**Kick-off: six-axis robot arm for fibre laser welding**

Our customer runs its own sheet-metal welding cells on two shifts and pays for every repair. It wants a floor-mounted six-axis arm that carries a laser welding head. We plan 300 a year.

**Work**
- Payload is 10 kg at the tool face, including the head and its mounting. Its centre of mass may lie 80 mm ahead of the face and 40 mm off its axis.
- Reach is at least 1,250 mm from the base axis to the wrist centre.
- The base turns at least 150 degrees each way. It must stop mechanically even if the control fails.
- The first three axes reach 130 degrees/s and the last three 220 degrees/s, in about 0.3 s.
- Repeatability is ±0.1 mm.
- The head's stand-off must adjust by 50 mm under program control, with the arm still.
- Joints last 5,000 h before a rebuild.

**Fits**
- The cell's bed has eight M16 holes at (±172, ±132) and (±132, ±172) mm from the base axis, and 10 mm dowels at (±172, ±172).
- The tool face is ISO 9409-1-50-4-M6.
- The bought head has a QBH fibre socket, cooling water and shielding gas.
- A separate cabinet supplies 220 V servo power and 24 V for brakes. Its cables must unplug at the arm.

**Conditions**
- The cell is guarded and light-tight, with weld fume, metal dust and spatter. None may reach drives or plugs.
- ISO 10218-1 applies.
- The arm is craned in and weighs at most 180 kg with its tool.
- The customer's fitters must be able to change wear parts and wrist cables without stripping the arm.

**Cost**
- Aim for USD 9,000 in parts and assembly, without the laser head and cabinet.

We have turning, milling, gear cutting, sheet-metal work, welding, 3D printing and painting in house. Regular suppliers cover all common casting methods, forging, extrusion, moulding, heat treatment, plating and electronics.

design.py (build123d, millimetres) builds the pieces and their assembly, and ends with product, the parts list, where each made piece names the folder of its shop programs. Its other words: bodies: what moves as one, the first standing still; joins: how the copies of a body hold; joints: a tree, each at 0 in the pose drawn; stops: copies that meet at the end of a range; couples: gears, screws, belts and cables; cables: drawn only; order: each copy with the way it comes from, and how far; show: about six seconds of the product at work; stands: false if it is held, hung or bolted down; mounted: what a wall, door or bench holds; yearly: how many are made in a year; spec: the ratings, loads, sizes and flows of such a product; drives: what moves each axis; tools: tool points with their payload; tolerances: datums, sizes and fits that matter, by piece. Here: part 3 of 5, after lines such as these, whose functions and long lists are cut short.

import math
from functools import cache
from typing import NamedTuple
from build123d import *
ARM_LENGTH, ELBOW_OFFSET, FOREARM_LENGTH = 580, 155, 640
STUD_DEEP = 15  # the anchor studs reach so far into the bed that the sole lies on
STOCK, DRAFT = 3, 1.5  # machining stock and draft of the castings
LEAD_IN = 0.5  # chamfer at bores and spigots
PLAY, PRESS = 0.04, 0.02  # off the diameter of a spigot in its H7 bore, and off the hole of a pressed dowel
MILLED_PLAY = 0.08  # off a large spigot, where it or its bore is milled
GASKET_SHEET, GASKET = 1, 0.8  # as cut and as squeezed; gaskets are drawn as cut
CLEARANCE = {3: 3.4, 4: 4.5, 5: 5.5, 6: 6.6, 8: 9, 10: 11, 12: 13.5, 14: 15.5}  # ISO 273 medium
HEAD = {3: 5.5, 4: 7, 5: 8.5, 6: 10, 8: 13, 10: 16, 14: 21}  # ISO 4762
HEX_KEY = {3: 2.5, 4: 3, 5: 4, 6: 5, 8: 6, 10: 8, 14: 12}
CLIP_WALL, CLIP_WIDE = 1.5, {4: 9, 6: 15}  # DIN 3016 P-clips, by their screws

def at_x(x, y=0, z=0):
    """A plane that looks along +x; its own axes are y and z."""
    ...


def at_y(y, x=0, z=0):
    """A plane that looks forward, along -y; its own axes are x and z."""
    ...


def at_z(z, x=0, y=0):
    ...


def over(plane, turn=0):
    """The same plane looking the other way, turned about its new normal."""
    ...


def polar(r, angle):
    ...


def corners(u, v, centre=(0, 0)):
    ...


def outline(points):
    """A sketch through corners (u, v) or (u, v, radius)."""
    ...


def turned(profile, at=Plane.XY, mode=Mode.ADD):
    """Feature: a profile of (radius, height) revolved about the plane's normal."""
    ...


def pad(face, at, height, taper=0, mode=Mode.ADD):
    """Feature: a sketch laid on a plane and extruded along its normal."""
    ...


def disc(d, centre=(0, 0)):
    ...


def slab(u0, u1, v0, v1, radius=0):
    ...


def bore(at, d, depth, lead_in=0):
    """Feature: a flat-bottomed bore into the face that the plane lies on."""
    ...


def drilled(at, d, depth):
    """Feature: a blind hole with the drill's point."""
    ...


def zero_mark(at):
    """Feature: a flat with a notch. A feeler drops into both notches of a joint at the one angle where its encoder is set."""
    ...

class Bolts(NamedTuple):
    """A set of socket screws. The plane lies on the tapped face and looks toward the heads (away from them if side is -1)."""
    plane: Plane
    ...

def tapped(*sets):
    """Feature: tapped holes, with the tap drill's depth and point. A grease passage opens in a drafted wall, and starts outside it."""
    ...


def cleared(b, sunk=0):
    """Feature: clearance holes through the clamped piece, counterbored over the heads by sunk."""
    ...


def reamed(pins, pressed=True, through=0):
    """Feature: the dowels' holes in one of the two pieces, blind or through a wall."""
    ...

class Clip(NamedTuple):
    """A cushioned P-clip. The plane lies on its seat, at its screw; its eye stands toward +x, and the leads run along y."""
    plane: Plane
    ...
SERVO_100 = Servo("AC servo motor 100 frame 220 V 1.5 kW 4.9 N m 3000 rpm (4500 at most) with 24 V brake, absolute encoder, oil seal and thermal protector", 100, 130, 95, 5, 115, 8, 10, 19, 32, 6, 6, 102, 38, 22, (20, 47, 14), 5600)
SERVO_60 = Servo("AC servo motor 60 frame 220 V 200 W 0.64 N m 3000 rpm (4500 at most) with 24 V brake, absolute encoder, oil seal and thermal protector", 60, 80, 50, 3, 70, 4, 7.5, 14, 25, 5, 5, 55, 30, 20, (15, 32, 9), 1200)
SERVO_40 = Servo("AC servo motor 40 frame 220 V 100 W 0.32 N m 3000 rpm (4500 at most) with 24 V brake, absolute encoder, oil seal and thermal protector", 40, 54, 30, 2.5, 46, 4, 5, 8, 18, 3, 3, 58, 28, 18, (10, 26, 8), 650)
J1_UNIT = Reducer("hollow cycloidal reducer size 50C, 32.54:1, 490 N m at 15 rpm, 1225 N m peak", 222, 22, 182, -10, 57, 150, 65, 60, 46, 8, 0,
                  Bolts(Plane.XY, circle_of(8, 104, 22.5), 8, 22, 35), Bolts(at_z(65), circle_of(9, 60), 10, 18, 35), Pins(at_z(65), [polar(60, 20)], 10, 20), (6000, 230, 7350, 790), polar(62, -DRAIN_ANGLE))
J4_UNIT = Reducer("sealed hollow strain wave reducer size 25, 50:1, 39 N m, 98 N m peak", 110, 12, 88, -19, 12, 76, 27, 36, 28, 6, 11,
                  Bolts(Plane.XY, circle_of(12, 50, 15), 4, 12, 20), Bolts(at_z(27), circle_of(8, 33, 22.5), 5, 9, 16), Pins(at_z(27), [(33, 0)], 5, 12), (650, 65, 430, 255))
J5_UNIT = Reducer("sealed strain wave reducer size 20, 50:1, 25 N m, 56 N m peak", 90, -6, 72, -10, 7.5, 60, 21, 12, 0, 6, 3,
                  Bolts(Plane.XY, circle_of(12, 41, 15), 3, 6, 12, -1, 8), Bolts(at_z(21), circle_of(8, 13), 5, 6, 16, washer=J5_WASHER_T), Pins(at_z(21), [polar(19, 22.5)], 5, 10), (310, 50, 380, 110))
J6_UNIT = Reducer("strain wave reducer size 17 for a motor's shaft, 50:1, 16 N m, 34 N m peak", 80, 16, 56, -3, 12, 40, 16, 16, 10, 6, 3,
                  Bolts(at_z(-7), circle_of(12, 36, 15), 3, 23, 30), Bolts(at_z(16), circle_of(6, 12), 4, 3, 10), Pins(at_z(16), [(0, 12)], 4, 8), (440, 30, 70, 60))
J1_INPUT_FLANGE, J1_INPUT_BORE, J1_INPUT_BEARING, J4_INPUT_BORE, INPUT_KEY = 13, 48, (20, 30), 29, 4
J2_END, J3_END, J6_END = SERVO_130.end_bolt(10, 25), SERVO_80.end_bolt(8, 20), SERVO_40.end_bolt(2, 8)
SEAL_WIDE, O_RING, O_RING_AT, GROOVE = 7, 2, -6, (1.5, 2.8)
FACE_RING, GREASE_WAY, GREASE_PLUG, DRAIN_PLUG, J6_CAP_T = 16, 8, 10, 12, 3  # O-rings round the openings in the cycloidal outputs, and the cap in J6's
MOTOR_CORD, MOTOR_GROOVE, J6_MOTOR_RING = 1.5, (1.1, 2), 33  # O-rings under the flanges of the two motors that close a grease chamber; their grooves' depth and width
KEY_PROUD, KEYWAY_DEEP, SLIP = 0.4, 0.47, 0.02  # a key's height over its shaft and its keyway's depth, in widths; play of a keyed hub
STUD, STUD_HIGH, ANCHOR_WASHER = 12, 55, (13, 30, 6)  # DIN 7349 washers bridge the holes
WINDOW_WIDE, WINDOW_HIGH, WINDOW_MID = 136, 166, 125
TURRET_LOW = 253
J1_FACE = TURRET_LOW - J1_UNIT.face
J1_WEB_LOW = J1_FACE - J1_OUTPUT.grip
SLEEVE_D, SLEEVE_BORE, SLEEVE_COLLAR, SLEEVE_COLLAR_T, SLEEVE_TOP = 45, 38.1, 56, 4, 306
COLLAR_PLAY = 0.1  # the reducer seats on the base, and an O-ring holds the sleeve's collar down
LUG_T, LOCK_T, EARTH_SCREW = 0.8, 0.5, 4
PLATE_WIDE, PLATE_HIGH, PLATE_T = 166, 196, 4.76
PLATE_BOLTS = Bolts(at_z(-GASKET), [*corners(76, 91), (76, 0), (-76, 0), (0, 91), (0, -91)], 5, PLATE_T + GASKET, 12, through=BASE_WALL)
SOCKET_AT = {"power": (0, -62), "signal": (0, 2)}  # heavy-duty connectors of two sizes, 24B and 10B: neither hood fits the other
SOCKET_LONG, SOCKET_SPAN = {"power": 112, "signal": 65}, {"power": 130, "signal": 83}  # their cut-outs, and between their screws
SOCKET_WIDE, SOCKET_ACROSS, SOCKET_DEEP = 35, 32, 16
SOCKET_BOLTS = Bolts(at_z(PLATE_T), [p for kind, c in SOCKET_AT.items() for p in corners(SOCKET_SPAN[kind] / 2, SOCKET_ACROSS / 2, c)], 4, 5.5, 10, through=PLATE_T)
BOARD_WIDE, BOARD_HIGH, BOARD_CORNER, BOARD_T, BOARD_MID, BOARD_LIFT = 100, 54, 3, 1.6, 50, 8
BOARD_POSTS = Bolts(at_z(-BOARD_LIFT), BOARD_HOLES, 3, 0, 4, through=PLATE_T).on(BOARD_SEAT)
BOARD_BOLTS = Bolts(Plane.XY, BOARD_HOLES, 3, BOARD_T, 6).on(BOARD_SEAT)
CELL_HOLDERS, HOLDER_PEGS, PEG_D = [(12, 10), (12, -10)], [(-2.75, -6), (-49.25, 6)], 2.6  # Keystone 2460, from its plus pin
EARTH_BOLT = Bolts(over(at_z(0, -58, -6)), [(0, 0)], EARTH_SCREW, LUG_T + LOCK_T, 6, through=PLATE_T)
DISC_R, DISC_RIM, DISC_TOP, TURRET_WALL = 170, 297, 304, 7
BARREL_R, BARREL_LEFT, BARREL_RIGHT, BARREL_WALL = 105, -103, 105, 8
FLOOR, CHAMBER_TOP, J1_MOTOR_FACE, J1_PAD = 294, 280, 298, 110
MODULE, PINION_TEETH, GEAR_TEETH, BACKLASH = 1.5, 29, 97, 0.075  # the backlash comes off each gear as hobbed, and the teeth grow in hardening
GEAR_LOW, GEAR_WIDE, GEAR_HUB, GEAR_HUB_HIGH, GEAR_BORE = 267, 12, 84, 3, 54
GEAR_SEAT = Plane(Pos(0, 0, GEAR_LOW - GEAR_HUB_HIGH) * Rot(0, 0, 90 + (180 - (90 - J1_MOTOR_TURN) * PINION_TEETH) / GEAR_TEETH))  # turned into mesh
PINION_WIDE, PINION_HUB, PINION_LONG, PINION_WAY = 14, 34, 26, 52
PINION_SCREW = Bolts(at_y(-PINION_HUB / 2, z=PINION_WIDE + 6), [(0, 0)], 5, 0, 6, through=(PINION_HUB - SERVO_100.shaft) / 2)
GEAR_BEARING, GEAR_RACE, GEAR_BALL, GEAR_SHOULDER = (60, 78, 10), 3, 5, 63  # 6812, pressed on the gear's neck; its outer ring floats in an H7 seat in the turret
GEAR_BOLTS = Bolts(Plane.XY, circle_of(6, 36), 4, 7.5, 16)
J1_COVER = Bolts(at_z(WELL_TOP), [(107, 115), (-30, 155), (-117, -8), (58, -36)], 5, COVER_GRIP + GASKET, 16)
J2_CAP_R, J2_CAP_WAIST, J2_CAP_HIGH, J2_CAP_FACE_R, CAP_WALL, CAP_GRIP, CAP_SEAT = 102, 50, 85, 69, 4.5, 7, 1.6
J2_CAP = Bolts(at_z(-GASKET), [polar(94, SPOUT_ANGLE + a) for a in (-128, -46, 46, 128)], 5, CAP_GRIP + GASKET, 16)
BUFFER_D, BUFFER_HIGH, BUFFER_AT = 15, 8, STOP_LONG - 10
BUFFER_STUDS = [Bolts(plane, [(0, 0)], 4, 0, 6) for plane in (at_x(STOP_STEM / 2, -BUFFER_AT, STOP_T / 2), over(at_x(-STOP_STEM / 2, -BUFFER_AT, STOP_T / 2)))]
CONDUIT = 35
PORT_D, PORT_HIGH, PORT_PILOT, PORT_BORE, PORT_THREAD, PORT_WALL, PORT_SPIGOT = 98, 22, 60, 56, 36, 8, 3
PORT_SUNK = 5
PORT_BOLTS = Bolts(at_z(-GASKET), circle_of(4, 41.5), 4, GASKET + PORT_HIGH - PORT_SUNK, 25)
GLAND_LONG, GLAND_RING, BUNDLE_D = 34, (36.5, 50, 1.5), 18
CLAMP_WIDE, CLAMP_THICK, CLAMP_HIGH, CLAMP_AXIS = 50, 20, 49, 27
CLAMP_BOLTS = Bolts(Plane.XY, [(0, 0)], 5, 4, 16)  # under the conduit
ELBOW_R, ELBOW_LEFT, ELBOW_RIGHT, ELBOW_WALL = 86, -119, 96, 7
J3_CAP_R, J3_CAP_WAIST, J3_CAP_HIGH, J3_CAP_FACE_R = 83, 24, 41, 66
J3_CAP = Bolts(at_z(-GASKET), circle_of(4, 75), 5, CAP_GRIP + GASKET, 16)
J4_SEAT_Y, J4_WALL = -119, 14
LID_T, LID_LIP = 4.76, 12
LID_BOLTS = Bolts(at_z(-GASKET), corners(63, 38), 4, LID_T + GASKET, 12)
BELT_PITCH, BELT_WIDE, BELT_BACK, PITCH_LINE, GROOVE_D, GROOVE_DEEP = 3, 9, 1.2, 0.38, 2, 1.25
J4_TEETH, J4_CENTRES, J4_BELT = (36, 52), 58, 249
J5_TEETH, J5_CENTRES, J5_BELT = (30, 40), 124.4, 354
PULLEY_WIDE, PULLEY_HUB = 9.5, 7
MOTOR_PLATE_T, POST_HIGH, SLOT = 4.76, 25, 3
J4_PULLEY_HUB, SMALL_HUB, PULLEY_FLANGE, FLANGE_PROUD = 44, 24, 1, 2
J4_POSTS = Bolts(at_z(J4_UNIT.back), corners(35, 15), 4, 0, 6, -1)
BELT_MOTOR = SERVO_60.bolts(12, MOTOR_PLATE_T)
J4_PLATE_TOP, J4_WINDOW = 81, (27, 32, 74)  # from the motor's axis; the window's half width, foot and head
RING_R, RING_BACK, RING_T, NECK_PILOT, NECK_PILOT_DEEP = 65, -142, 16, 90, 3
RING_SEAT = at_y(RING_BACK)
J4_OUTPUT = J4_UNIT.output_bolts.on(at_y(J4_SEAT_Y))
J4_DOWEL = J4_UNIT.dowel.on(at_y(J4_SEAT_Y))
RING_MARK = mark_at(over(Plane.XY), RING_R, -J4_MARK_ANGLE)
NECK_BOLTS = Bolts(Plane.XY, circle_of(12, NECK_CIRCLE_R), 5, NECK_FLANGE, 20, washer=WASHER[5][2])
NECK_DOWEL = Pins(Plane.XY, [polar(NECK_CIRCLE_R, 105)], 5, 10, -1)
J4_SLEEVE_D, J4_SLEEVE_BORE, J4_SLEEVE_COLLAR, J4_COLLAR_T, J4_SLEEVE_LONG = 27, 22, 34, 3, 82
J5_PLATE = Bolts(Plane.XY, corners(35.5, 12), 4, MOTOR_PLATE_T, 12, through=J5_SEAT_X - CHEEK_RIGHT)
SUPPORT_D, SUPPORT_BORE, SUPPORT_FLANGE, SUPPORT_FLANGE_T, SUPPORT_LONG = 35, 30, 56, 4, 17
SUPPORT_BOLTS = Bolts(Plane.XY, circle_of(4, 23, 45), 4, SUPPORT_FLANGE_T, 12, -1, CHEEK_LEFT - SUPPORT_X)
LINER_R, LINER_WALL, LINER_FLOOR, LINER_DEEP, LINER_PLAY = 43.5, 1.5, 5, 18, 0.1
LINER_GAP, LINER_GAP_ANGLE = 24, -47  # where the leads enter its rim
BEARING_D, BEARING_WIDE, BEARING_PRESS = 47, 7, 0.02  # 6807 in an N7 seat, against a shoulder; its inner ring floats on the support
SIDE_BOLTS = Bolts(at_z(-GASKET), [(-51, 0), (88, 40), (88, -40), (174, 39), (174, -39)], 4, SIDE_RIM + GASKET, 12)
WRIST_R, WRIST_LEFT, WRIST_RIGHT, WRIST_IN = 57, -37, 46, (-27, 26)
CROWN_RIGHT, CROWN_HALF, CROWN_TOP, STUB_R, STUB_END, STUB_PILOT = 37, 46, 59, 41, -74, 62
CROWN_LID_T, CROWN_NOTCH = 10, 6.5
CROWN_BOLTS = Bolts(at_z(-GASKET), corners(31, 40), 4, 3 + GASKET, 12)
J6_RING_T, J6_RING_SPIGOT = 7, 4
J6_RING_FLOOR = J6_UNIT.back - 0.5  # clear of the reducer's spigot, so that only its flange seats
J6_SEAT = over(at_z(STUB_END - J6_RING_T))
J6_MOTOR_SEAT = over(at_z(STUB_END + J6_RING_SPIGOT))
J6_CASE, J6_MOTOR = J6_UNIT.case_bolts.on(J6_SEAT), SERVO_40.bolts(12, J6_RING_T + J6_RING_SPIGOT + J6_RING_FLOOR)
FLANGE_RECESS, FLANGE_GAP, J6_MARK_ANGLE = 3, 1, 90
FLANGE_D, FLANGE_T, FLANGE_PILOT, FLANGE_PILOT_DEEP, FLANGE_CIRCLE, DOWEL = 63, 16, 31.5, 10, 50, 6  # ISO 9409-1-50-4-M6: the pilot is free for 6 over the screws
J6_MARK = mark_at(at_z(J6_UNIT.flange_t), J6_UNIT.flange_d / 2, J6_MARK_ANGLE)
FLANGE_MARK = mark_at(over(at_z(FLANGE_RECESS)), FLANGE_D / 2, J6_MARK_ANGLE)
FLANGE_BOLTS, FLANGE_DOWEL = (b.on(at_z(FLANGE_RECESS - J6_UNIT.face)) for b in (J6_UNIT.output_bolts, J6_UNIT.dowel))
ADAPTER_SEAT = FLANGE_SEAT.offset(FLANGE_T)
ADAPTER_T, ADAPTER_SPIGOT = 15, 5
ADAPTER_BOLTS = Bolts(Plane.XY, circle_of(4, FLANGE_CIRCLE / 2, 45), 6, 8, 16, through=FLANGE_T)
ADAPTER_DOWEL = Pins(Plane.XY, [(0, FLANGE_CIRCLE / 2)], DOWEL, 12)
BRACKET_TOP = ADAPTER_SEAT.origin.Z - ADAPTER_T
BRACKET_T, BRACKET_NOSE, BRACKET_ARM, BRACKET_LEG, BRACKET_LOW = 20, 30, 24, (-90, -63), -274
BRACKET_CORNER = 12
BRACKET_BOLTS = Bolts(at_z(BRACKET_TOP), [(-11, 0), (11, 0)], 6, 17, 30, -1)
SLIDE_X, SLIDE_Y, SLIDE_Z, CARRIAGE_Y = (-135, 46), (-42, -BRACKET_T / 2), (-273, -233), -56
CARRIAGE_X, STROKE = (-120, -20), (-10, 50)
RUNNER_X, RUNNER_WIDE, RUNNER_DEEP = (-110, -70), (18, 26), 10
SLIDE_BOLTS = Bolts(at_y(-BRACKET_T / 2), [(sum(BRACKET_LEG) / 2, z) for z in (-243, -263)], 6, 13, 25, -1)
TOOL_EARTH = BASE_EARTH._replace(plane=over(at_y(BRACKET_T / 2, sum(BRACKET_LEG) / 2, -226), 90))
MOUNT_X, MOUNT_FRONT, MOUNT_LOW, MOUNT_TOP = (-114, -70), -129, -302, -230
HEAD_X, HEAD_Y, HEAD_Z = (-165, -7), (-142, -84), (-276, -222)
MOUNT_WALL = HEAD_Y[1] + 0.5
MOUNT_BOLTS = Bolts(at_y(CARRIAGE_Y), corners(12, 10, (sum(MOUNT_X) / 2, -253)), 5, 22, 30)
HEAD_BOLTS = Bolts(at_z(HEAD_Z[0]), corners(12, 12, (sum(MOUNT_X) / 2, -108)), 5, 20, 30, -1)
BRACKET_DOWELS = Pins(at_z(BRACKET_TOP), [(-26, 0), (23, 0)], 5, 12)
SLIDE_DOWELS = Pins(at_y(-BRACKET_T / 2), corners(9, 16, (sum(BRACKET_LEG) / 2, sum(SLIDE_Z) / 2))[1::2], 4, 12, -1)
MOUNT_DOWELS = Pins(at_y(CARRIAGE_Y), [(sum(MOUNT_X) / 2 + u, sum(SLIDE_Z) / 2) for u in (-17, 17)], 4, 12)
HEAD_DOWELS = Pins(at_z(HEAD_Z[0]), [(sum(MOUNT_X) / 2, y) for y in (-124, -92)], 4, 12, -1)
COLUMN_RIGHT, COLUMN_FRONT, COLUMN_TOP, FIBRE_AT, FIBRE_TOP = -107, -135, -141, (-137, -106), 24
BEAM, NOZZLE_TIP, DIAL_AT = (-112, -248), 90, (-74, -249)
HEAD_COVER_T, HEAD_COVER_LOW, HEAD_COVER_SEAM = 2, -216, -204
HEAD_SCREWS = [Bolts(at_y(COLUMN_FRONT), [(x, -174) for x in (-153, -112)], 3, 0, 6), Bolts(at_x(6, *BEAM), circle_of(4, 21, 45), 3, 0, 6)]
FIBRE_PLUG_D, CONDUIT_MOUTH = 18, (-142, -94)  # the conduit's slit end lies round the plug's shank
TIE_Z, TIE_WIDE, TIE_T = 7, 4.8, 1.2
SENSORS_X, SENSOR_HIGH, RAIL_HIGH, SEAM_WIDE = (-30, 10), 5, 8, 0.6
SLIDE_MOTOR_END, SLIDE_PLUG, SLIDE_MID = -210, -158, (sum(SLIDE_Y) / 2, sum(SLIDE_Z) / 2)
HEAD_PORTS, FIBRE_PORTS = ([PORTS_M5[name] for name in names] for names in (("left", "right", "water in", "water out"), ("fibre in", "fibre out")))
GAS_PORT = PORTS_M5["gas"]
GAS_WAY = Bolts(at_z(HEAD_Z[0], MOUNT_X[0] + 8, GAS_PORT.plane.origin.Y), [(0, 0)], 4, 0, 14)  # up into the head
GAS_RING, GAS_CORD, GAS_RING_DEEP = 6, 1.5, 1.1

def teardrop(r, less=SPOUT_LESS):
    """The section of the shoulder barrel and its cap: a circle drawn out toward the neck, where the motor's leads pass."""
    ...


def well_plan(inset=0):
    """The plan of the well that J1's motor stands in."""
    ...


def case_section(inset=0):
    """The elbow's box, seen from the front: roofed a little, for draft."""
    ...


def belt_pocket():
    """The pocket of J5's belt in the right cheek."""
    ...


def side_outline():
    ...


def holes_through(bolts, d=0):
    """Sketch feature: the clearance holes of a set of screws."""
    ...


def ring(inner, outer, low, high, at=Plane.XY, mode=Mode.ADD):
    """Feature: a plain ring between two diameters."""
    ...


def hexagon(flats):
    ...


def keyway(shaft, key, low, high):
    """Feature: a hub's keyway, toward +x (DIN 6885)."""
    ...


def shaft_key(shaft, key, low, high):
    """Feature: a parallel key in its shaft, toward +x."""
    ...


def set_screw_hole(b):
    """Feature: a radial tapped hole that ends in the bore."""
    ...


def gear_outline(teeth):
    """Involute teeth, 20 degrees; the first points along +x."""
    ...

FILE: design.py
def gear_neck(stock=0):
    """The shoulder and the seat of the gear's upper bearing."""
    r, low = (GEAR_BEARING[0] + BEARING_PRESS) / 2 + stock, CHAMBER_TOP - GEAR_LOW + GEAR_HUB_HIGH
    top = low + GEAR_BEARING[2]
    return [(GEAR_SHOULDER / 2, GEAR_HUB_HIGH + GEAR_WIDE), (GEAR_SHOULDER / 2, low), (r, low), (r, top - LEAD_IN - stock), (r - LEAD_IN - stock, top)]


def make_j1_gear():
    top, end = GEAR_HUB_HIGH + GEAR_WIDE, gear_neck()[-1][1]
    with BuildPart() as p:
        turned([(0, top), *gear_neck(), (0, end)])
        pad(gear_outline(GEAR_TEETH), at_z(GEAR_HUB_HIGH), GEAR_WIDE)
        pad(disc(GEAR_HUB), Plane.XY, GEAR_HUB_HIGH)
        bore(over(Plane.XY), GEAR_BORE, end, LEAD_IN)
        cleared(GEAR_BOLTS, top - GEAR_BOLTS.grip)
    return p.part


def make_j1_pinion():
    with BuildPart() as p:
        pad(gear_outline(PINION_TEETH), Plane.XY, PINION_WIDE)
        pad(disc(PINION_HUB), Plane.XY, PINION_LONG)
        bore(at_z(PINION_LONG), SERVO_100.shaft, PINION_LONG, LEAD_IN)
        keyway(SERVO_100.shaft, SERVO_100.key, 0, PINION_LONG)
        set_screw_hole(PINION_SCREW)
    return p.part


def j1_sleeve_profile():
    """From the reducer's seat in the base; the bore is flared for the cables."""
    r, inner, low, top = (SLEEVE_D - PLAY) / 2, SLEEVE_BORE / 2, J1_WEB_LOW - J1_FACE, SLEEVE_TOP - J1_FACE
    outside = [(r - LEAD_IN, low), (r, low + LEAD_IN), (r, -SLEEVE_COLLAR_T), (SLEEVE_COLLAR / 2, -SLEEVE_COLLAR_T), (SLEEVE_COLLAR / 2, -COLLAR_PLAY), (r, -COLLAR_PLAY), (r, top - 3), (r - 1, top)]
    return outside, [(inner + 1.5, top), (inner, top - 1.5), (inner, low + 1.5), (inner + 1.5, low)]


def revolved(outside, inside):
    with BuildPart() as p:
        turned(outside + inside)
    return p.part


def make_j1_sleeve():
    return revolved(*j1_sleeve_profile())


def j4_sleeve_profile():
    """From its collar's front face, rearward."""
    r, inner, collar = J4_SLEEVE_D / 2, J4_SLEEVE_BORE / 2, J4_SLEEVE_COLLAR / 2
    outside = [(collar, 0), (collar, J4_COLLAR_T), (r, J4_COLLAR_T), (r, J4_SLEEVE_LONG - LEAD_IN), (r - LEAD_IN, J4_SLEEVE_LONG)]
    return outside, [(inner + 1, J4_SLEEVE_LONG), (inner, J4_SLEEVE_LONG - 1), (inner, 1), (inner + 1, 0)]


def make_j4_sleeve():
    return revolved(*j4_sleeve_profile())


def support_profile():
    r, inner, flange = (SUPPORT_D - SLIP) / 2, SUPPORT_BORE / 2, SUPPORT_FLANGE / 2
    outside = [(flange, -SUPPORT_FLANGE_T), (flange, 0), (r, 0), (r, SUPPORT_LONG - LEAD_IN), (r - LEAD_IN, SUPPORT_LONG)]
    return outside, [(inner + LEAD_IN, SUPPORT_LONG), (inner, SUPPORT_LONG - LEAD_IN), (inner, 1 - SUPPORT_FLANGE_T), (inner + 1, -SUPPORT_FLANGE_T)]


def make_j5_support():
    with BuildPart() as p:
        add(revolved(*support_profile()))
        cleared(SUPPORT_BOLTS)
    return p.part


def liner_profile():
    """From the face of the support's flange; the tube stands 1 proud of the support, and is flared at both ends."""
    r, inner, cup, end = (SUPPORT_BORE - LINER_PLAY) / 2, SUPPORT_BORE / 2 - LINER_WALL, LINER_R - LINER_WALL, SUPPORT_FLANGE_T + SUPPORT_LONG + 1
    outside = [(LINER_R, -LINER_DEEP), (LINER_R, 0), (r, 0), (r, end)]
    return outside, [(inner + 1, end), (inner, end - 1.5), (inner, 0), (inner + LINER_FLOOR, -LINER_FLOOR), (cup, -LINER_FLOOR), (cup, -LINER_DEEP)]


def liner_gap():
    return Plane(Pos(0, 0, -LINER_FLOOR) * Rot(0, 0, LINER_GAP_ANGLE))


def make_j5_liner():
    with BuildPart() as p:
        add(revolved(*liner_profile()))
        pad(slab(LINER_R / 2, LINER_R + 1, -LINER_GAP / 2, LINER_GAP / 2), liner_gap(), -LINER_DEEP, mode=Mode.SUBTRACT)
        for spot in SUPPORT_BOLTS.spots:
            bore(at_z(0, *spot), HEAD[SUPPORT_BOLTS.size] + 0.5, LINER_FLOOR)
    return p.part


def j4_ring_profile():
    """From its rear face: the pilot for the reducer, the seat of the sleeve's collar, the pilot for the neck."""
    face, floor, pilot, neck, collar = J4_UNIT.face + RING_BACK - J4_SEAT_Y, RING_T - NECK_PILOT_DEEP, J4_UNIT.output_d / 2, NECK_PILOT / 2, J4_SLEEVE_COLLAR / 2 + 0.1
    outside = [(RING_R - LEAD_IN, 0), (RING_R, LEAD_IN), (RING_R, RING_T - LEAD_IN), (RING_R - LEAD_IN, RING_T)]
    front = [(neck + LEAD_IN, RING_T), (neck, RING_T - LEAD_IN), (neck, floor), (J4_SLEEVE_BORE / 2 + 2, floor)]
    rear = [(J4_SLEEVE_BORE / 2 + 2, face + J4_COLLAR_T), (collar, face + J4_COLLAR_T), (collar, face), (pilot, face), (pilot, LEAD_IN), (pilot + LEAD_IN, 0)]
    return outside, front + rear


def make_j4_ring():
    with BuildPart() as p:
        add(revolved(*j4_ring_profile()))
        cleared(J4_OUTPUT.seen_from(RING_SEAT))
        reamed(J4_DOWEL.seen_from(RING_SEAT), through=J4_OUTPUT.grip)
        zero_mark(RING_MARK)
        tapped(NECK_BOLTS.on(at_z(RING_T)))
        reamed(NECK_DOWEL.on(at_z(RING_T)))
    return p.part


def j6_ring_profile():
    """From the reducer's seat, downward."""
    spigot, top, seat, pilot = (STUB_PILOT - MILLED_PLAY) / 2, -J6_RING_T - J6_RING_SPIGOT, J6_UNIT.body_d / 2, SERVO_40.pilot / 2
    outside = [(spigot - LEAD_IN, top), (spigot, top + LEAD_IN), (spigot, -J6_RING_T), (STUB_R, -J6_RING_T), (STUB_R, 0)]
    return outside, [(seat + LEAD_IN, 0), (seat, -LEAD_IN), (seat, J6_RING_FLOOR), (pilot, J6_RING_FLOOR), (pilot, top + LEAD_IN), (pilot + LEAD_IN, top)]


def make_j6_ring():
    with BuildPart() as p:
        add(revolved(*j6_ring_profile()))
        ring(J6_MOTOR_RING, J6_MOTOR_RING + 2 * MOTOR_GROOVE[1], 0, MOTOR_GROOVE[0], at_z(-J6_RING_T - J6_RING_SPIGOT), Mode.SUBTRACT)
        cleared(J6_UNIT.case_bolts)
        tapped(J6_MOTOR.on(J6_MOTOR_SEAT).seen_from(J6_SEAT))
    return p.part


def flange_profile():
    r, seat, pilot, floor, hole = FLANGE_D / 2, J6_UNIT.output_d / 2, FLANGE_PILOT / 2, FLANGE_T - FLANGE_PILOT_DEEP, J6_UNIT.hole / 2
    outside = [(r - LEAD_IN, 0), (r, LEAD_IN), (r, FLANGE_T - LEAD_IN), (r - LEAD_IN, FLANGE_T)]
    return outside, [(pilot + LEAD_IN, FLANGE_T), (pilot, FLANGE_T - LEAD_IN), (pilot, floor), (hole, floor), (hole, FLANGE_RECESS), (seat, FLANGE_RECESS), (seat, 0.3), (seat + 0.3, 0)]


def make_tool_flange():
    with BuildPart() as p:  # ISO 9409-1-50-4-M6
        add(revolved(*flange_profile()))
        cleared(FLANGE_BOLTS)
        reamed(FLANGE_DOWEL, through=FLANGE_BOLTS.grip)
        tapped(ADAPTER_BOLTS.on(at_z(FLANGE_T)))
        reamed(ADAPTER_DOWEL.on(at_z(FLANGE_T)), False, FLANGE_T)
        zero_mark(FLANGE_MARK)
    return p.part


def adapter_profile():
    r, spigot = FLANGE_D / 2, (FLANGE_PILOT - PLAY) / 2
    return [(0, -ADAPTER_SPIGOT), (spigot - LEAD_IN, -ADAPTER_SPIGOT), (spigot, LEAD_IN - ADAPTER_SPIGOT), (spigot, 0), (r, 0), (r, ADAPTER_T), (0, ADAPTER_T)]


def make_tool_adapter():
    with BuildPart() as p:  # fits ISO 9409-1-50-4-M6
        turned(adapter_profile())
        cleared(ADAPTER_BOLTS, ADAPTER_T - ADAPTER_BOLTS.grip)
        reamed(ADAPTER_DOWEL, through=ADAPTER_T)
        reamed(BRACKET_DOWELS.seen_from(ADAPTER_SEAT))
        tapped(BRACKET_BOLTS.seen_from(ADAPTER_SEAT))
    return p.part


def bracket_outline():
    left, right = BRACKET_LEG
    under = BRACKET_TOP - BRACKET_ARM
    return [(BRACKET_NOSE, BRACKET_TOP), (left, BRACKET_TOP, BRACKET_CORNER), (left, BRACKET_LOW), (right, BRACKET_LOW), (right, under, 8), (BRACKET_NOSE, under)]


def make_bracket():
    with BuildPart() as p:
        pad(outline(bracket_outline()), at_y(BRACKET_T / 2), BRACKET_T)
        cleared(BRACKET_BOLTS, BRACKET_ARM - BRACKET_BOLTS.grip)
        cleared(SLIDE_BOLTS, BRACKET_T - SLIDE_BOLTS.grip)
        reamed(BRACKET_DOWELS, False, BRACKET_ARM)
        reamed(SLIDE_DOWELS, through=BRACKET_T)
        tapped(TOOL_EARTH)
    return p.part


def make_head_mount():
    with BuildPart() as p:
        pad(slab(*MOUNT_X, MOUNT_FRONT, CARRIAGE_Y), at_z(MOUNT_LOW), MOUNT_TOP - MOUNT_LOW)
        pad(slab(*MOUNT_X, MOUNT_FRONT, MOUNT_WALL), at_z(HEAD_Z[0]), MOUNT_TOP - HEAD_Z[0], mode=Mode.SUBTRACT)
        cleared(MOUNT_BOLTS, CARRIAGE_Y - MOUNT_WALL - MOUNT_BOLTS.grip)
        cleared(HEAD_BOLTS, HEAD_Z[0] - MOUNT_LOW - HEAD_BOLTS.grip)
        reamed(MOUNT_DOWELS)
        reamed(HEAD_DOWELS, through=HEAD_Z[0] - MOUNT_LOW)
        tapped(GAS_PORT)
        drilled(GAS_WAY.plane, GAS_WAY.size, GAS_WAY.length)
        bore(GAS_WAY.plane, GAS_RING + 2 * GAS_CORD, GAS_RING_DEEP)
    return p.part

def port_profile():
    r, spigot, room, thread = PORT_D / 2, (PORT_PILOT - 0.2) / 2, PORT_BORE / 2 - 1, PORT_THREAD / 2
    outside = [(spigot - LEAD_IN, -PORT_SPIGOT), (spigot, LEAD_IN - PORT_SPIGOT), (spigot, 0), (r, 0), (r, PORT_HIGH - 1.5), (r - 1.5, PORT_HIGH)]
    return outside, [(thread, PORT_HIGH), (thread, PORT_HIGH - PORT_WALL), (room, PORT_HIGH - PORT_WALL), (room, -PORT_SPIGOT)]


def make_conduit_flange():
    with BuildPart() as p:
        add(revolved(*port_profile()))
        cleared(PORT_BOLTS, PORT_SUNK)
    return p.part


def tip_radius(teeth):
    return teeth * BELT_PITCH / math.tau - PITCH_LINE


def groove_radius(teeth):
    """To the centre of a groove's round floor."""
    return tip_radius(teeth) - GROOVE_DEEP + GROOVE_D / 2


def pulley_screw(shaft, hub):
    return Bolts(at_y(-hub / 2, z=-PULLEY_WIDE / 2 - 4), [(0, 0)], 4, 0, 5, through=(hub - shaft) / 2)


def pulley(teeth, shaft, key, hub, inner_flange=False, outer_flange=False):
    """An HTD 3M pulley round the belt's middle, with its hub toward -z."""
    half = PULLEY_WIDE / 2
    top = half + PULLEY_FLANGE * outer_flange
    with BuildSketch() as section:
        Circle(tip_radius(teeth))
        with PolarLocations(groove_radius(teeth) + 1, teeth):
            SlotCenterToCenter(2, GROOVE_D, mode=Mode.SUBTRACT)
    with BuildPart() as p:
        pad(section.face(), at_z(-half), PULLEY_WIDE)
        pad(disc(hub), at_z(-half - PULLEY_HUB), PULLEY_HUB)
        for z in [-half - PULLEY_FLANGE] * inner_flange + [half] * outer_flange:
            pad(disc(2 * (tip_radius(teeth) + FLANGE_PROUD)), at_z(z), PULLEY_FLANGE)
        bore(at_z(top), shaft, top + half + PULLEY_HUB, LEAD_IN)
        keyway(shaft, key, -half - PULLEY_HUB, top)
        set_screw_hole(pulley_screw(shaft, hub))
    return p.part


def make_j4_pulley():
    """J4's pulleys are flanged on opposite sides, so that the belt goes straight onto this one, and the motor's straight into the belt."""
    return pulley(J4_TEETH[1], J4_UNIT.input_d, INPUT_KEY, J4_PULLEY_HUB, outer_flange=True)


def make_j5_pulley():
    return pulley(J5_TEETH[1], J5_UNIT.input_d, INPUT_KEY, SMALL_HUB)


def make_motor_pulley(teeth, outer_flange):
    return pulley(teeth, SERVO_60.shaft, SERVO_60.key, SMALL_HUB, True, outer_flange)


def band(near_r, far_r, centres, thick):
    """A taut band round two circles, the second toward +y."""
    def loop(lift):
        small, large = near_r + lift, far_r + lift
        lean = math.degrees(math.asin((large - small) / centres))
        near, far = [Vector(*polar(small, a)) for a in (-lean, -90, 180 + lean)], [Vector(0, centres) + Vector(*polar(large, a)) for a in (180 + lean, 90, -lean)]
        return Wire([Edge.make_three_point_arc(*near), Edge.make_line(near[2], far[0]), Edge.make_three_point_arc(*far), Edge.make_line(far[2], near[0])])

    return Face(loop(thick), [loop(0)])


def make_belt(teeth, centres):
    with BuildPart() as p:
        extrude(band(*map(tip_radius, teeth), centres, BELT_BACK), amount=BELT_WIDE / 2, both=True)
    return p.part


def motor_plate(edge, slots, window=None):
    """A plate round the motor's axis; its slots set the belt's tension."""
    with BuildSketch() as s:
        add(outline(edge))
        Circle(SERVO_60.pilot / 2 + 0.15, mode=Mode.SUBTRACT)
        holes_through(BELT_MOTOR, BELT_MOTOR.size)
        with Locations(*slots):
            SlotCenterToCenter(SLOT, CLEARANCE[4], 90, mode=Mode.SUBTRACT)
        if window:
            add(window, mode=Mode.SUBTRACT)
    return s.face()


def j4_plate_face():
    """The window passes the cable sleeve, and shows the large pulley and both spans of the belt."""
    edge, (half, foot, head) = [(-31, -31, 4), (31, -31, 4), (31, 18, 10), (42, 29, 6), (42, J4_PLATE_TOP, 6), (-42, J4_PLATE_TOP, 6), (-42, 29, 6), (-31, 18, 10)], J4_WINDOW
    return motor_plate(edge, [(u, v + J4_CENTRES) for u, v in J4_POSTS.spots], slab(-half, half, foot, head, 5))


def j5_plate_face():
    edge = [(a * u, b * v, 3) for a, b, run in ((1, -1, 1), (1, 1, -1), (-1, 1, 1), (-1, -1, -1)) for u, v in [(28.5, 29.5), (40.5, 18)][::run]]
    return motor_plate(edge, J5_PLATE.spots)


def flat(face, thickness):
    with BuildPart() as p:
        pad(face, Plane.XY, thickness)
    return p.part


def make_j4_motor_plate():
    return flat(j4_plate_face(), MOTOR_PLATE_T)


def make_j5_motor_plate():
    return flat(j5_plate_face(), MOTOR_PLATE_T)


def connector_plate_face():
    with BuildSketch() as s:
        RectangleRounded(PLATE_WIDE, PLATE_HIGH, 8)
        for kind, spot in SOCKET_AT.items():
            with Locations(spot):
                RectangleRounded(SOCKET_LONG[kind], SOCKET_WIDE, 2, mode=Mode.SUBTRACT)
        holes_through(PLATE_BOLTS)
    return s.face()


def make_connector_plate():
    with BuildPart() as p:
        pad(connector_plate_face(), Plane.XY, PLATE_T)
        tapped(SOCKET_BOLTS, BOARD_POSTS, EARTH_BOLT)
    return p.part


def elbow_lid_face():
    with BuildSketch() as s:
        add(Pos(0, -ELBOW_OFFSET) * case_section())
        holes_through(LID_BOLTS)
    return s.face()


def make_elbow_lid():
    return flat(elbow_lid_face(), LID_T)


def crown_outline():
    return slab(WRIST_LEFT, CROWN_RIGHT, -CROWN_HALF, CROWN_HALF, 5)


def crown_notches():
    return [slab(*sorted((u - math.copysign(CROWN_NOTCH, u), 2 * u)), *sorted((v - math.copysign(CROWN_NOTCH, v), 2 * v)), CROWN_NOTCH) for u, v in CROWN_BOLTS.spots]


def make_wrist_lid():
    with BuildPart() as p:
        pad(crown_outline(), Plane.XY, CROWN_LID_T)
        chamfer(p.edges().group_by(Axis.Z)[-1], 1)
        for notch in crown_notches():
            pad(notch, at_z(CROWN_BOLTS.grip - GASKET), CROWN_LID_T, mode=Mode.SUBTRACT)
        cleared(CROWN_BOLTS)
    return p.part


def gasket(outside, inside, bolts):
    """A gasket's flat: a band between two outlines, with an eye at each screw."""
    with BuildSketch() as eyes:
        with Locations(*bolts.spots):
            Circle(CLEARANCE[bolts.size] / 2 + 3.5)
    with BuildSketch() as s:
        add(outside)
        add(inside - eyes.sketch, mode=Mode.SUBTRACT)
        holes_through(bolts)
    return s.face()


def j1_gasket_face():
    return gasket(well_plan(0.3), well_plan(TURRET_WALL), J1_COVER)


def j2_gasket_face():
    return gasket(teardrop(J2_CAP_R), teardrop(BARREL_R - BARREL_WALL - 2), J2_CAP)


def j3_gasket_face():
    return gasket(disc(2 * J3_CAP_R), disc(2 * (ELBOW_R - ELBOW_WALL - 2)), J3_CAP)


def lid_gasket_face():
    return gasket(*[Pos(0, -ELBOW_OFFSET) * case_section(inset) for inset in (0, LID_LIP)], LID_BOLTS)


def plate_gasket_face():
    return gasket(slab(-PLATE_WIDE / 2, PLATE_WIDE / 2, -PLATE_HIGH / 2, PLATE_HIGH / 2, 8), slab(-WINDOW_WIDE / 2, WINDOW_WIDE / 2, -WINDOW_HIGH / 2, WINDOW_HIGH / 2, 8), PLATE_BOLTS)


def side_gasket_face():
    return gasket(side_outline(), belt_pocket(), SIDE_BOLTS)


def wrist_gasket_face():
    return gasket(crown_outline(), slab(WRIST_IN[0] + 3, WRIST_IN[1] - STOCK, 7 - CROWN_HALF, CROWN_HALF - 7, 8), CROWN_BOLTS)


def port_gasket_face():
    return gasket(disc(PORT_D), disc(PORT_PILOT), PORT_BOLTS)


def make_port_gasket():
    return flat(port_gasket_face(), GASKET_SHEET)


def make_j1_gasket():
    return flat(j1_gasket_face(), GASKET_SHEET)


def make_j2_gasket():
    return flat(j2_gasket_face(), GASKET_SHEET)


def make_j3_gasket():
    return flat(j3_gasket_face(), GASKET_SHEET)


def make_lid_gasket():
    return flat(lid_gasket_face(), GASKET_SHEET)


def make_plate_gasket():
    return flat(plate_gasket_face(), GASKET_SHEET)


def make_side_gasket():
    return flat(side_gasket_face(), GASKET_SHEET)


def make_wrist_gasket():
    return flat(wrist_gasket_face(), GASKET_SHEET)


def make_battery_board():
    with BuildSketch() as s:
        RectangleRounded(BOARD_WIDE, BOARD_HIGH, BOARD_CORNER)
        holes_through(BOARD_BOLTS, 3.2)
        with Locations(*CELL_HOLDERS), Locations(*HOLDER_PEGS):
            Circle(PEG_D / 2, mode=Mode.SUBTRACT)
    return flat(s.face(), BOARD_T)


# Bought units: servos
def make_servo_housing(s):
    (bore_d, outer, wide), back, relief = s.bearing, s.stator + s.brake, HEAD[s.screw] / 2 + 0.75
    with BuildSketch() as section:
        Rectangle(s.frame, s.frame)
        Circle(s.corner / 2, mode=Mode.INTERSECT)
    with BuildPart() as p:
        pad(section.face(), at_z(-back), back)
        for k in range(4):
            near = s.circle / 2 / math.sqrt(2) - relief
            pad(Rot(0, 0, 90 * k) * slab(near, s.frame, near, s.frame, relief), at_z(-back), back - s.flange, mode=Mode.SUBTRACT)
        pad(disc(s.pilot - SLIP), Plane.XY, s.pilot_high)
        if not s.rear_entry:
            pad(slab(-s.plug / 2, s.plug / 2, -s.plug / 2, s.plug / 2), s.socket("power"), -s.plug)
        turned([(0, s.pilot_high), (bore_d / 2 + 0.5, s.pilot_high), (bore_d / 2 + 0.5, 0), (outer / 2, 0), (outer / 2, -wide), (s.room / 2, -wide), (s.room / 2, wide - s.stator),
                (outer / 2, wide - s.stator), (outer / 2, -s.stator), (s.room / 2, -s.stator), (s.room / 2, -back), (0, -back)], mode=Mode.SUBTRACT)
        cleared(s.bolts(0))
    return p.part


def make_servo_stator(s):
    with BuildPart() as p:
        ring(s.frame / 2 + 1, s.room, s.bearing[2] + 2 - s.stator, -s.bearing[2] - 2)
    return p.part


def make_servo_rotor(s):
    journal, wide, drum, shaft, tail = (s.bearing[0] - PLAY) / 2, s.bearing[2], s.frame / 4, (s.shaft - SLIP) / 2, -s.stator - s.brake - s.encoder / 2
    with BuildPart() as p:
        turned([(0, s.shaft_long), (shaft - LEAD_IN, s.shaft_long), (shaft, s.shaft_long - LEAD_IN), (shaft, s.pilot_high), (journal, s.pilot_high), (journal, -wide), (journal + 2, -wide), (journal + 2, -wide - 3),
                (drum, -wide - 3), (drum, wide + 3 - s.stator), (journal + 2, wide + 3 - s.stator), (journal + 2, wide - s.stator), (journal, wide - s.stator), (journal, tail), (0, tail)])
        shaft_key(s.shaft, s.key, s.pilot_high + 4, s.shaft_long - 2)
        tapped(shaft_end(s))
    return p.part


def shaft_end(s):
    return s.end_bolt(0, 2.5 * s.end_screw)


def make_servo_bearing(s):
    with BuildPart() as p:
        ring(*s.bearing[:2], -s.bearing[2], 0)
    return p.part


def make_servo_brake(s):
    with BuildPart() as p:
        ring(s.bearing[0] + 1, s.room, 2 - s.stator - s.brake, -s.stator - 2)
    return p.part


def make_servo_encoder(s):
    top = -s.stator - s.brake
    with BuildPart() as p:
        turned([(0, top - s.encoder), (s.room / 2 + 1, top - s.encoder, 3), (s.room / 2 + 1, top), (s.bearing[0] / 2 + 0.5, top), (s.bearing[0] / 2 + 0.5, top - s.encoder / 2 - 1), (0, top - s.encoder / 2 - 1)])
        pad(disc(s.plug), s.socket("signal"), -s.plug * (0.5 if s.rear_entry else 1.5))
        if s.rear_entry:
            pad(slab(-s.plug / 2, s.plug / 2, -s.plug / 2, s.plug / 2), s.socket("power"), -s.plug / 2)
    return p.part


# Bought units: reducers
def main_bearings(u):
    """Where the undersides of a reducer's main bearings lie."""
    return [u.front - 1 - u.race] + ([] if u.wall else [u.back + 2])


def face_rings(u):
    return [(0, 0), u.way] if u.hole < FACE_RING else [u.way]


def make_reducer_case(u):
    r, inner, (low, high) = (u.body_d - SLIP) / 2, u.output_d / 2 + 1, sorted((0, u.flange_t))
    with BuildPart() as p:
        turned([(inner, u.back), (r - LEAD_IN, u.back), (r, u.back + LEAD_IN), (r, u.front - LEAD_IN), (r - LEAD_IN, u.front), (inner, u.front)])
        ring(2 * inner, u.flange_d, low, high)
        if u is J6_UNIT:  # open toward the motor, and recessed for the tool flange
            bore(at_z(high), FLANGE_D + 2 * FLANGE_GAP, high - u.front)
            zero_mark(J6_MARK)
        elif u.wall:
            ring(u.input_d + 0.1, 2 * inner, u.back, u.back + u.wall)
        else:
            ring(u.body_d - 2 * GROOVE[0], u.body_d, O_RING_AT - GROOVE[1] / 2, O_RING_AT + GROOVE[1] / 2, mode=Mode.SUBTRACT)
        cleared(u.case_bolts)
        if u is J4_UNIT:
            tapped(J4_POSTS)
    return p.part


def make_reducer_bearing(u):
    with BuildPart() as p:
        ring(u.output_d + 2 - 2 * u.race, u.output_d + 2, 0, u.race)
    return p.part


def make_reducer_output(u):
    """The carrier of a cycloidal unit, or the flexspline of a strain wave unit, with the output flange."""
    r, inner, hole = (u.output_d - SLIP) / 2, u.output_d / 2 + 1, u.hole / 2
    journal, seat = inner - u.race - PLAY / 2, main_bearings(u)[0]
    flange = [(journal, seat), (journal, u.front - 1), (r - 1, u.front - 1), (r, u.front), (r, u.face - LEAD_IN), (r - LEAD_IN, u.face), (hole, u.face)]
    if u.wall:
        rim = u.back + u.wall + 0.5
        rear = [(hole, seat - 1), (inner - 1.5, seat - 1), (inner - 1.5, rim), (inner - 0.5, rim), (inner - 0.5, seat - 0.3), (journal + 2, seat - 0.3), (journal + 2, seat)]
    else:
        room, behind = u.input_d / 2 + 0.05, u.back + 2 + u.race
        rear = [(hole, u.face - 8), (room, u.face - 8), (room, u.back + 1), (journal, u.back + 1), (journal, behind), (inner - 1, behind), (inner - 1, seat)]
    with BuildPart() as p:
        turned(flange + rear)
        if u is J1_UNIT:
            bore(over(at_z(u.back)), GEAR_HUB + 2, J1_INPUT_FLANGE)
            ring(u.input_d, u.input_d + 10.1, J1_INPUT_BEARING[0] - 0.05, J1_INPUT_BEARING[1] + 0.05, mode=Mode.SUBTRACT)
            bore(at_z(u.face), SLEEVE_D + 2 * GROOVE[1], GROOVE[0] - COLLAR_PLAY)
        if u is J6_UNIT:
            bore(over(at_z(seat - 1)), u.input_d + 1, u.race)
        if u.way:
            bore(at_z(u.face, *u.way), GREASE_WAY, u.face - u.back)
            for spot in face_rings(u):
                bore(at_z(u.face, *spot), FACE_RING + 2 * O_RING, GROOVE[0])
        tapped(u.output_bolts)
        reamed(u.dowel, False)
    return p.part


def make_j1_input():
    """In the frame of the gear that it carries."""
    spigot = (GEAR_BORE - SLIP) / 2
    with BuildPart() as p:
        ring(J1_INPUT_BORE, J1_UNIT.input_d, J1_FACE + 9 - GEAR_SEAT.origin.Z, 0)
        ring(J1_INPUT_BORE, GEAR_HUB, -J1_INPUT_FLANGE, 0)
        ring(J1_INPUT_BORE, J1_UNIT.input_d + 10, *J1_INPUT_BEARING, over(at_z(TURRET_LOW - GEAR_SEAT.origin.Z)))
        turned([(J1_INPUT_BORE / 2, 0), (spigot, 0), (spigot, 6 - LEAD_IN), (spigot - LEAD_IN, 6), (J1_INPUT_BORE / 2, 6)])
        tapped(GEAR_BOLTS)
    return p.part


def input_hub(u, s, end, long):
    """Feature: an input that sits on the motor's shaft, keyed and held by an end screw; in the motor's frame."""
    low, under = s.pilot_high + 1, s.shaft_long + end.grip
    turned([(s.shaft / 2 + LEAD_IN, low), (u.input_d / 2 - 1, low), (u.input_d / 2, low + 1), (u.input_d / 2, long - LEAD_IN), (u.input_d / 2 - LEAD_IN, long), (0, long), (0, s.shaft_long), (s.shaft / 2, s.shaft_long), (s.shaft / 2, low + LEAD_IN)])
    keyway(s.shaft, s.key, low, s.shaft_long)
    cleared(end, long - under)


def make_input_gear(u, s, end, long):
    with BuildPart() as p:
        input_hub(u, s, end, long)
    return p.part


def generator(u, at=Plane.XY):
    """Feature: the cam of a strain wave unit, inside its flexspline."""
    ring(u.input_d - 1, u.output_d - 1.2, u.back + u.wall + 0.05, main_bearings(u)[0] - 1.05, at)


def make_j6_input():
    with BuildPart() as p:
        input_hub(J6_UNIT, SERVO_40, J6_END, SERVO_40.shaft_long + J6_END.grip)
        generator(J6_UNIT, at_z(J6_RING_T + J6_RING_SPIGOT))
    return p.part


def make_wave_input(u, belt, hollow=0):
    """A wave generator whose shaft takes a pulley with its middle at belt."""
    low = belt - PULLEY_WIDE / 2 - PULLEY_HUB
    with BuildPart() as p:
        ring(hollow, u.input_d - SLIP, low, main_bearings(u)[0] - 1.5)
        ring(u.input_d - 1, u.input_d, belt + PULLEY_WIDE / 2, main_bearings(u)[0] - 1.5)
        generator(u)
        shaft_key(u.input_d, INPUT_KEY, low + 2, belt + PULLEY_WIDE / 2 - 2)
    return p.part


# Standard parts
@cache
def make_screw(size, length):
    with BuildPart() as p:  # ISO 4762
        turned([(0, -length), (size / 2 - 0.4, -length), (size / 2, 0.4 - length), (size / 2, 0), (HEAD[size] / 2, 0), (HEAD[size] / 2, 0.9 * size), (HEAD[size] / 2 - 0.1 * size, size), (0, size)])
        pad(hexagon(HEX_KEY[size]), at_z(0.45 * size), size, mode=Mode.SUBTRACT)
    return p.part


def make_countersunk_screw():
    with BuildPart() as p:  # ISO 10642 M5x16
        turned([(0, -16), (2, -16), (2.5, -15.5), (2.5, -3.1), (5.6, 0), (0, 0)])
        pad(hexagon(3), at_z(-2.2), 3, mode=Mode.SUBTRACT)
    return p.part


@cache
def make_set_screw(size, length):
    with BuildPart() as p:  # ISO 4026
        turned([(0, -length), (size / 2 - LEAD_IN, -length), (size / 2, LEAD_IN - length), (size / 2, 0), (0, 0)])
        pad(hexagon(size / 2), at_z(-0.39 * length), length, mode=Mode.SUBTRACT)
    return p.part


@cache
def make_dowel(size, length):
    with BuildPart() as p:  # ISO 2338
        pad(disc(size), Plane.XY, length)
        chamfer(p.edges().filter_by(GeomType.CIRCLE), size / 10)
    return p.part


@cache
def make_diamond_pin(size, length):
    """The lower half is pressed in. The head is relieved toward +-x, and bears on two lands a quarter of its size wide."""
    r, head, half, edge = size / 2, (size - PLAY) / 2, length / 2, size / 10
    with BuildPart() as p:
        turned([(0, 0), (r - edge, 0), (r, edge), (r, half), (head, half), (head, length - edge), (head - edge, length), (0, length)])
        for side in (-1, 1):
            pad(outline([(side * u, v) for u, v in ((size / 8, r), (r - edge, 0), (size / 8, -r), (size, -r), (size, r))]), at_z(half), half, mode=Mode.SUBTRACT)
    return p.part


def make_stud():
    return flat(disc(STUD), -STUD_HIGH - STUD_DEEP)


def make_lock_washer():
    with BuildPart() as p:  # DIN 6798 A, M4
        ring(EARTH_SCREW + 0.3, 2 * EARTH_SCREW, 0, LOCK_T)
    return p.part


@cache
def make_washer(hole, outside, thick):
    with BuildPart() as p:
        ring(hole, outside, 0, thick)
    return p.part


def make_nut():
    with BuildPart() as p:  # ISO 4032 M12
        pad(hexagon(18), Plane.XY, 10.8)
        turned([(STUD / 2, 0), (9, 0), (11, 1.6), (11, 9.2), (9, 10.8), (STUD / 2, 10.8)], mode=Mode.INTERSECT)
    return p.part


def make_post(size, high, stud):
    """A hexagon standoff, its stud toward -z."""
    with BuildPart() as p:
        pad(hexagon(HEAD[size]), Plane.XY, high)
        pad(disc(size), at_z(-stud), stud)
        bore(at_z(high), size, min(high - 2, 2.5 * size))
    return p.part


def make_o_ring(inside, cord=O_RING):
    with BuildPart() as p:
        Torus((inside + cord) / 2, cord / 2)
    return p.part


def make_sealing_cap():
    with BuildPart() as p:
        turned([(0, 0), (J6_UNIT.hole / 2, 0), (J6_UNIT.hole / 2, LEAD_IN - J6_CAP_T), (J6_UNIT.hole / 2 - LEAD_IN, -J6_CAP_T), (0, -J6_CAP_T)])
    return p.part


def make_lip_seal(shaft, outer):
    """Its back on z = 0, its lip toward the grease."""
    r, lip = outer / 2, shaft / 2 - 0.2
    with BuildPart() as p:
        turned([(lip + 1, 0), (r - LEAD_IN, 0), (r, LEAD_IN), (r, SEAL_WIDE), (r - 1.5, SEAL_WIDE), (r - 1.5, 1.5), (lip + 2.5, 1.5), (lip + 2, SEAL_WIDE - 1), (lip + 0.8, SEAL_WIDE - 1), (lip, SEAL_WIDE - 2.2)])
    return p.part


def make_bearing_ring(inner, outer):
    with BuildPart() as p:
        ring(inner, outer, 0, BEARING_WIDE)
    return p.part


def make_gear_bearing_inner():
    inside, outside, wide = GEAR_BEARING
    with BuildPart() as p:
        ring(inside, inside + 2 * GEAR_RACE, 0, wide)
        with Locations((0, 0, wide / 2)):
            Torus((inside + outside) / 4, GEAR_BALL / 2)
    return p.part


def make_gear_bearing_outer():
    inside, outside, wide = GEAR_BEARING
    with BuildPart() as p:
        ring(outside - 2 * GEAR_RACE, outside, 0, wide)
        with Locations((0, 0, wide / 2)):
            Torus((inside + outside) / 4, GEAR_BALL / 2 + 0.05, mode=Mode.SUBTRACT)
    return p.part


def make_buffer():
    """A polyurethane buffer, its stud toward -z."""
    stud = BUFFER_STUDS[0]
    with BuildPart() as p:
        turned([(0, -stud.length), (stud.size / 2, -stud.length), (stud.size / 2, 0), (BUFFER_D / 2, 0), (BUFFER_D / 2, BUFFER_HIGH, 2), (0, BUFFER_HIGH)])
    return p.part


@cache
def make_clip(d, screw):
    """The two ends of its band lie on each other under the screw."""
    clip, half = Clip(Plane.XY, d, screw), CLIP_WIDE[screw] / 2
    with BuildPart() as p:
        pad(outline([(-half, -half, half - 0.5), (clip.eye.X, -half), (clip.eye.X, half), (-half, half, half - 0.5)]), Plane.XY, CLIP_WALL)
        ring(d + 0.1, d + 2 * CLIP_WALL - 0.1, -half, half, at_y(0, clip.eye.X, clip.eye.Z))
        cleared(clip.bolt)
    return p.part


def make_earth_lug():
    with BuildPart() as p:
        ring(EARTH_SCREW + 0.3, 2 * EARTH_SCREW, 0, LUG_T)
        pad(slab(-2, 2, 3, 12), Plane.XY, LUG_T)
        pad(slab(-2, 2, 7, 12), Plane.XY, 3.5)
    return p.part


def make_socket(kind):
    """A bulkhead housing with its insert."""
    long, wide, span, flange = SOCKET_LONG[kind] / 2 - 1, SOCKET_WIDE / 2, SOCKET_SPAN[kind] / 2, SOCKET_BOLTS.grip
    with BuildPart() as p:
        pad(slab(-span - 5, span + 5, -wide - 4, wide + 4, 5), Plane.XY, flange)
        pad(slab(5 - span, span - 5, -wide - 4, wide + 4, 5), Plane.XY, 29)
        pad(slab(-long, long, 1 - wide, wide - 1, 3), at_z(-SOCKET_DEEP), SOCKET_DEEP)
        pad(slab(-long, long, -wide, wide, 3), at_z(15), 14, mode=Mode.SUBTRACT)
        for spot in corners(span, SOCKET_ACROSS / 2):
            bore(at_z(flange, *spot), CLEARANCE[SOCKET_BOLTS.size], flange)
    return p.part


def make_gland():
    """With a sealing insert that grips the leads."""
    with BuildPart() as p:
        turned([(0, -PORT_WALL), (PORT_THREAD / 2, -PORT_WALL), (PORT_THREAD / 2, 0), (20, 0), (20, GLAND_LONG - 2), (19, GLAND_LONG), (CONDUIT / 2, GLAND_LONG), (CONDUIT / 2, GLAND_LONG - 10), (15, GLAND_LONG - 10), (15, 0), (0, 0)])
        pad(hexagon(41) - disc(PORT_THREAD), Plane.XY, 7)
        bore(Plane.XY, BUNDLE_D + 0.5, PORT_WALL)
    return p.part


def make_clamp():
    with BuildPart() as p:
        pad(slab(-CLAMP_WIDE / 2, CLAMP_WIDE / 2, 0, CLAMP_HIGH, 2) - disc(CONDUIT, (0, CLAMP_AXIS)), at_y(CLAMP_THICK / 2), CLAMP_THICK)
        cleared(CLAMP_BOLTS, CLAMP_HIGH - CLAMP_BOLTS.grip)
    return p.part


# The tool: stand-off unit and laser head, in the wrist's frame
def runner_section(play=0):
    (y, z), (neck, foot) = (SLIDE_Y[0], SLIDE_MID[1]), (w / 2 + play for w in RUNNER_WIDE)
    return outline([(y - 1, z - neck), (y, z - neck), (y + RUNNER_DEEP + play, z - foot), (y + RUNNER_DEEP + play, z + foot), (y, z + neck), (y - 1, z + neck)])


def seam(section, x):
    """Feature: the joint line round a cap."""
    pad(section - Face(section.outer_wire().offset_2d(-SEAM_WIDE, kind=Kind.INTERSECTION)), at_x(x), SEAM_WIDE, mode=Mode.SUBTRACT)


def make_slide():
    (left, right), top, (start, end) = SLIDE_X, SLIDE_Z[1], (x + way for x, way in zip(RUNNER_X, STROKE))
    with BuildPart() as p:
        pad(slab(*SLIDE_Y, *SLIDE_Z, 2), at_x(left), right - left)
        for x in (left + 8, right - 5):
            seam(slab(*SLIDE_Y, *SLIDE_Z, 2), x)
        pad(slab(-58, right - 6, SLIDE_Y[0] + 4, SLIDE_Y[0] + 16, 2), at_z(top), RAIL_HIGH)
        pad(runner_section(PLAY), at_x(start), end - start, mode=Mode.SUBTRACT)
        tapped(SLIDE_BOLTS)
        reamed(SLIDE_DOWELS, False)
    return p.part


def make_slide_sensor():
    """A limit sensor on the slide's rail; its lead leaves over the origin."""
    with BuildPart() as p:
        pad(slab(-22, 3, -4, 4, 1), Plane.XY, SENSOR_HIGH)
        turned([(0, 0), (2.5, 0), (2.5, 1.5, 1), (0, 1.5)], at_z(SENSOR_HIGH, -17))
    return p.part

def make_carriage():
    with BuildPart() as p:
        pad(slab(*CARRIAGE_X, SLIDE_Z[0] + 2, SLIDE_Z[1] - 2, 2), at_y(CARRIAGE_Y), CARRIAGE_Y - SLIDE_Y[0] + 0.5)
        pad(runner_section(), at_x(RUNNER_X[0]), RUNNER_X[1] - RUNNER_X[0])
        tapped(MOUNT_BOLTS)
        reamed(MOUNT_DOWELS, False)
    return p.part


def make_slide_motor():
    section = outline([(SLIDE_MID[0] + a * u, SLIDE_MID[1] + b * v) for a, b, run in ((1, -1, 1), (1, 1, -1), (-1, 1, 1), (-1, -1, -1)) for u, v in [(15, 20), (20, 15)][::run]])
    with BuildPart() as p:
        pad(section, at_x(SLIDE_MOTOR_END), SLIDE_X[0] - SLIDE_MOTOR_END)
        for x in (SLIDE_MOTOR_END + 32, SLIDE_X[0] - 6):
            seam(section, x)
        pad(slab(SLIDE_PLUG - 13, SLIDE_PLUG + 13, SLIDE_MID[0] - 8, SLIDE_MID[0] + 8, 2), at_z(SLIDE_MID[1]), 32)
    return p.part


def make_laser_head():
    (left, right), (front, back), (low, high), (y, z) = HEAD_X, HEAD_Y, HEAD_Z, BEAM
    with BuildPart() as p:
        pad(outline([(left + 8, COLUMN_FRONT), (COLUMN_RIGHT, COLUMN_FRONT), (COLUMN_RIGHT, back + 4), (left + 8, back + 4), (left, back - 4), (left, COLUMN_FRONT + 8)]), at_z(high), COLUMN_TOP - high)
        pad(outline([(left + 8, COLUMN_FRONT), (COLUMN_RIGHT, COLUMN_FRONT), (COLUMN_RIGHT, back), (left + 8, back), (left, back - 8), (left, COLUMN_FRONT + 8)]), at_z(low), high - low)
        pad(slab(front + 4, back, low, high, 3), at_x(COLUMN_RIGHT), right - COLUMN_RIGHT)
        pad(slab(DIAL_AT[0] - 24, DIAL_AT[0] + 24, low + 3, high - 3, 3), at_y(front + 4), 4)
        pad(slab(-42, -15, low + 5, high - 5, 2), at_y(front + 4), 6)  # the protective window's drawer
        pad(slab(-34, -22, -130, -118, 2), at_z(low - 7), high - low + 14)  # its two catches
        pad(disc(44, FIBRE_AT), at_z(COLUMN_TOP), 52)
        turned([(0, right), (27, right), (27, 7), (26, 8), (16, 8), (10, 50), (0, 50)], at_x(0, y, z))
        for mouth in HEAD_SCREWS[1].mouths(2):
            bore(Plane(mouth), 6, 2)
        for x in (-147, -120):
            turned([(0, 0), (7, 0), (7, 4), (6, 5), (2.5, 5), (2.5, 2), (0, 2)], at_y(COLUMN_FRONT, x, -206))
        for lower, upper in ((HEAD_COVER_LOW, HEAD_COVER_SEAM - 0.4), (HEAD_COVER_SEAM + 0.4, COLUMN_TOP)):
            pad(slab(COLUMN_FRONT + 4, back + 4, lower, upper, 1), at_x(COLUMN_RIGHT), HEAD_COVER_T)
        bore(over(GAS_WAY.plane), GAS_WAY.size, 10)
        tapped(HEAD_BOLTS, *HEAD_PORTS, *HEAD_SCREWS)
        reamed(HEAD_DOWELS, False)
    return p.part


def make_fibre_socket():
    """The QBH socket with its locking ring."""
    with BuildPart() as p:
        turned([(0, -89), (23, -89), (23, -82), (22, -81), (23, -80), (23, -68), (14, -56), (12, -56), (12, -45), (0, -45)], at_z(0, *FIBRE_AT))
    return p.part


def make_fibre_plug():
    with BuildPart() as p:
        turned([(0, -45), (11, -45), (11, -30), (FIBRE_PLUG_D / 2, -29), (FIBRE_PLUG_D / 2, FIBRE_TOP - 8), (6, FIBRE_TOP), (0, FIBRE_TOP)], at_z(0, *FIBRE_AT))
        for flute in [polar(11.5, side + 22.5 * k) for side in (90, 270) for k in range(-2, 3)]:
            pad(disc(2.4, flute), at_z(-45, *FIBRE_AT), 16, mode=Mode.SUBTRACT)
        for port in FIBRE_PORTS:
            pad(disc(9), port.plane.offset(-3), 3)
        tapped(*FIBRE_PORTS)
    return p.part


def make_cable_tie(near, far, centres, wide):
    """Drawn tight round two diameters, the second toward +y."""
    with BuildPart() as p:
        extrude(band(near / 2, far / 2, centres, TIE_T), amount=wide / 2, both=True)
        pad(slab(-2.5, 2.5, -near / 2 - 4.5, -near / 2 - TIE_T / 2, 0.5), at_z(-wide / 2 - 1), wide + 2)
    return p.part
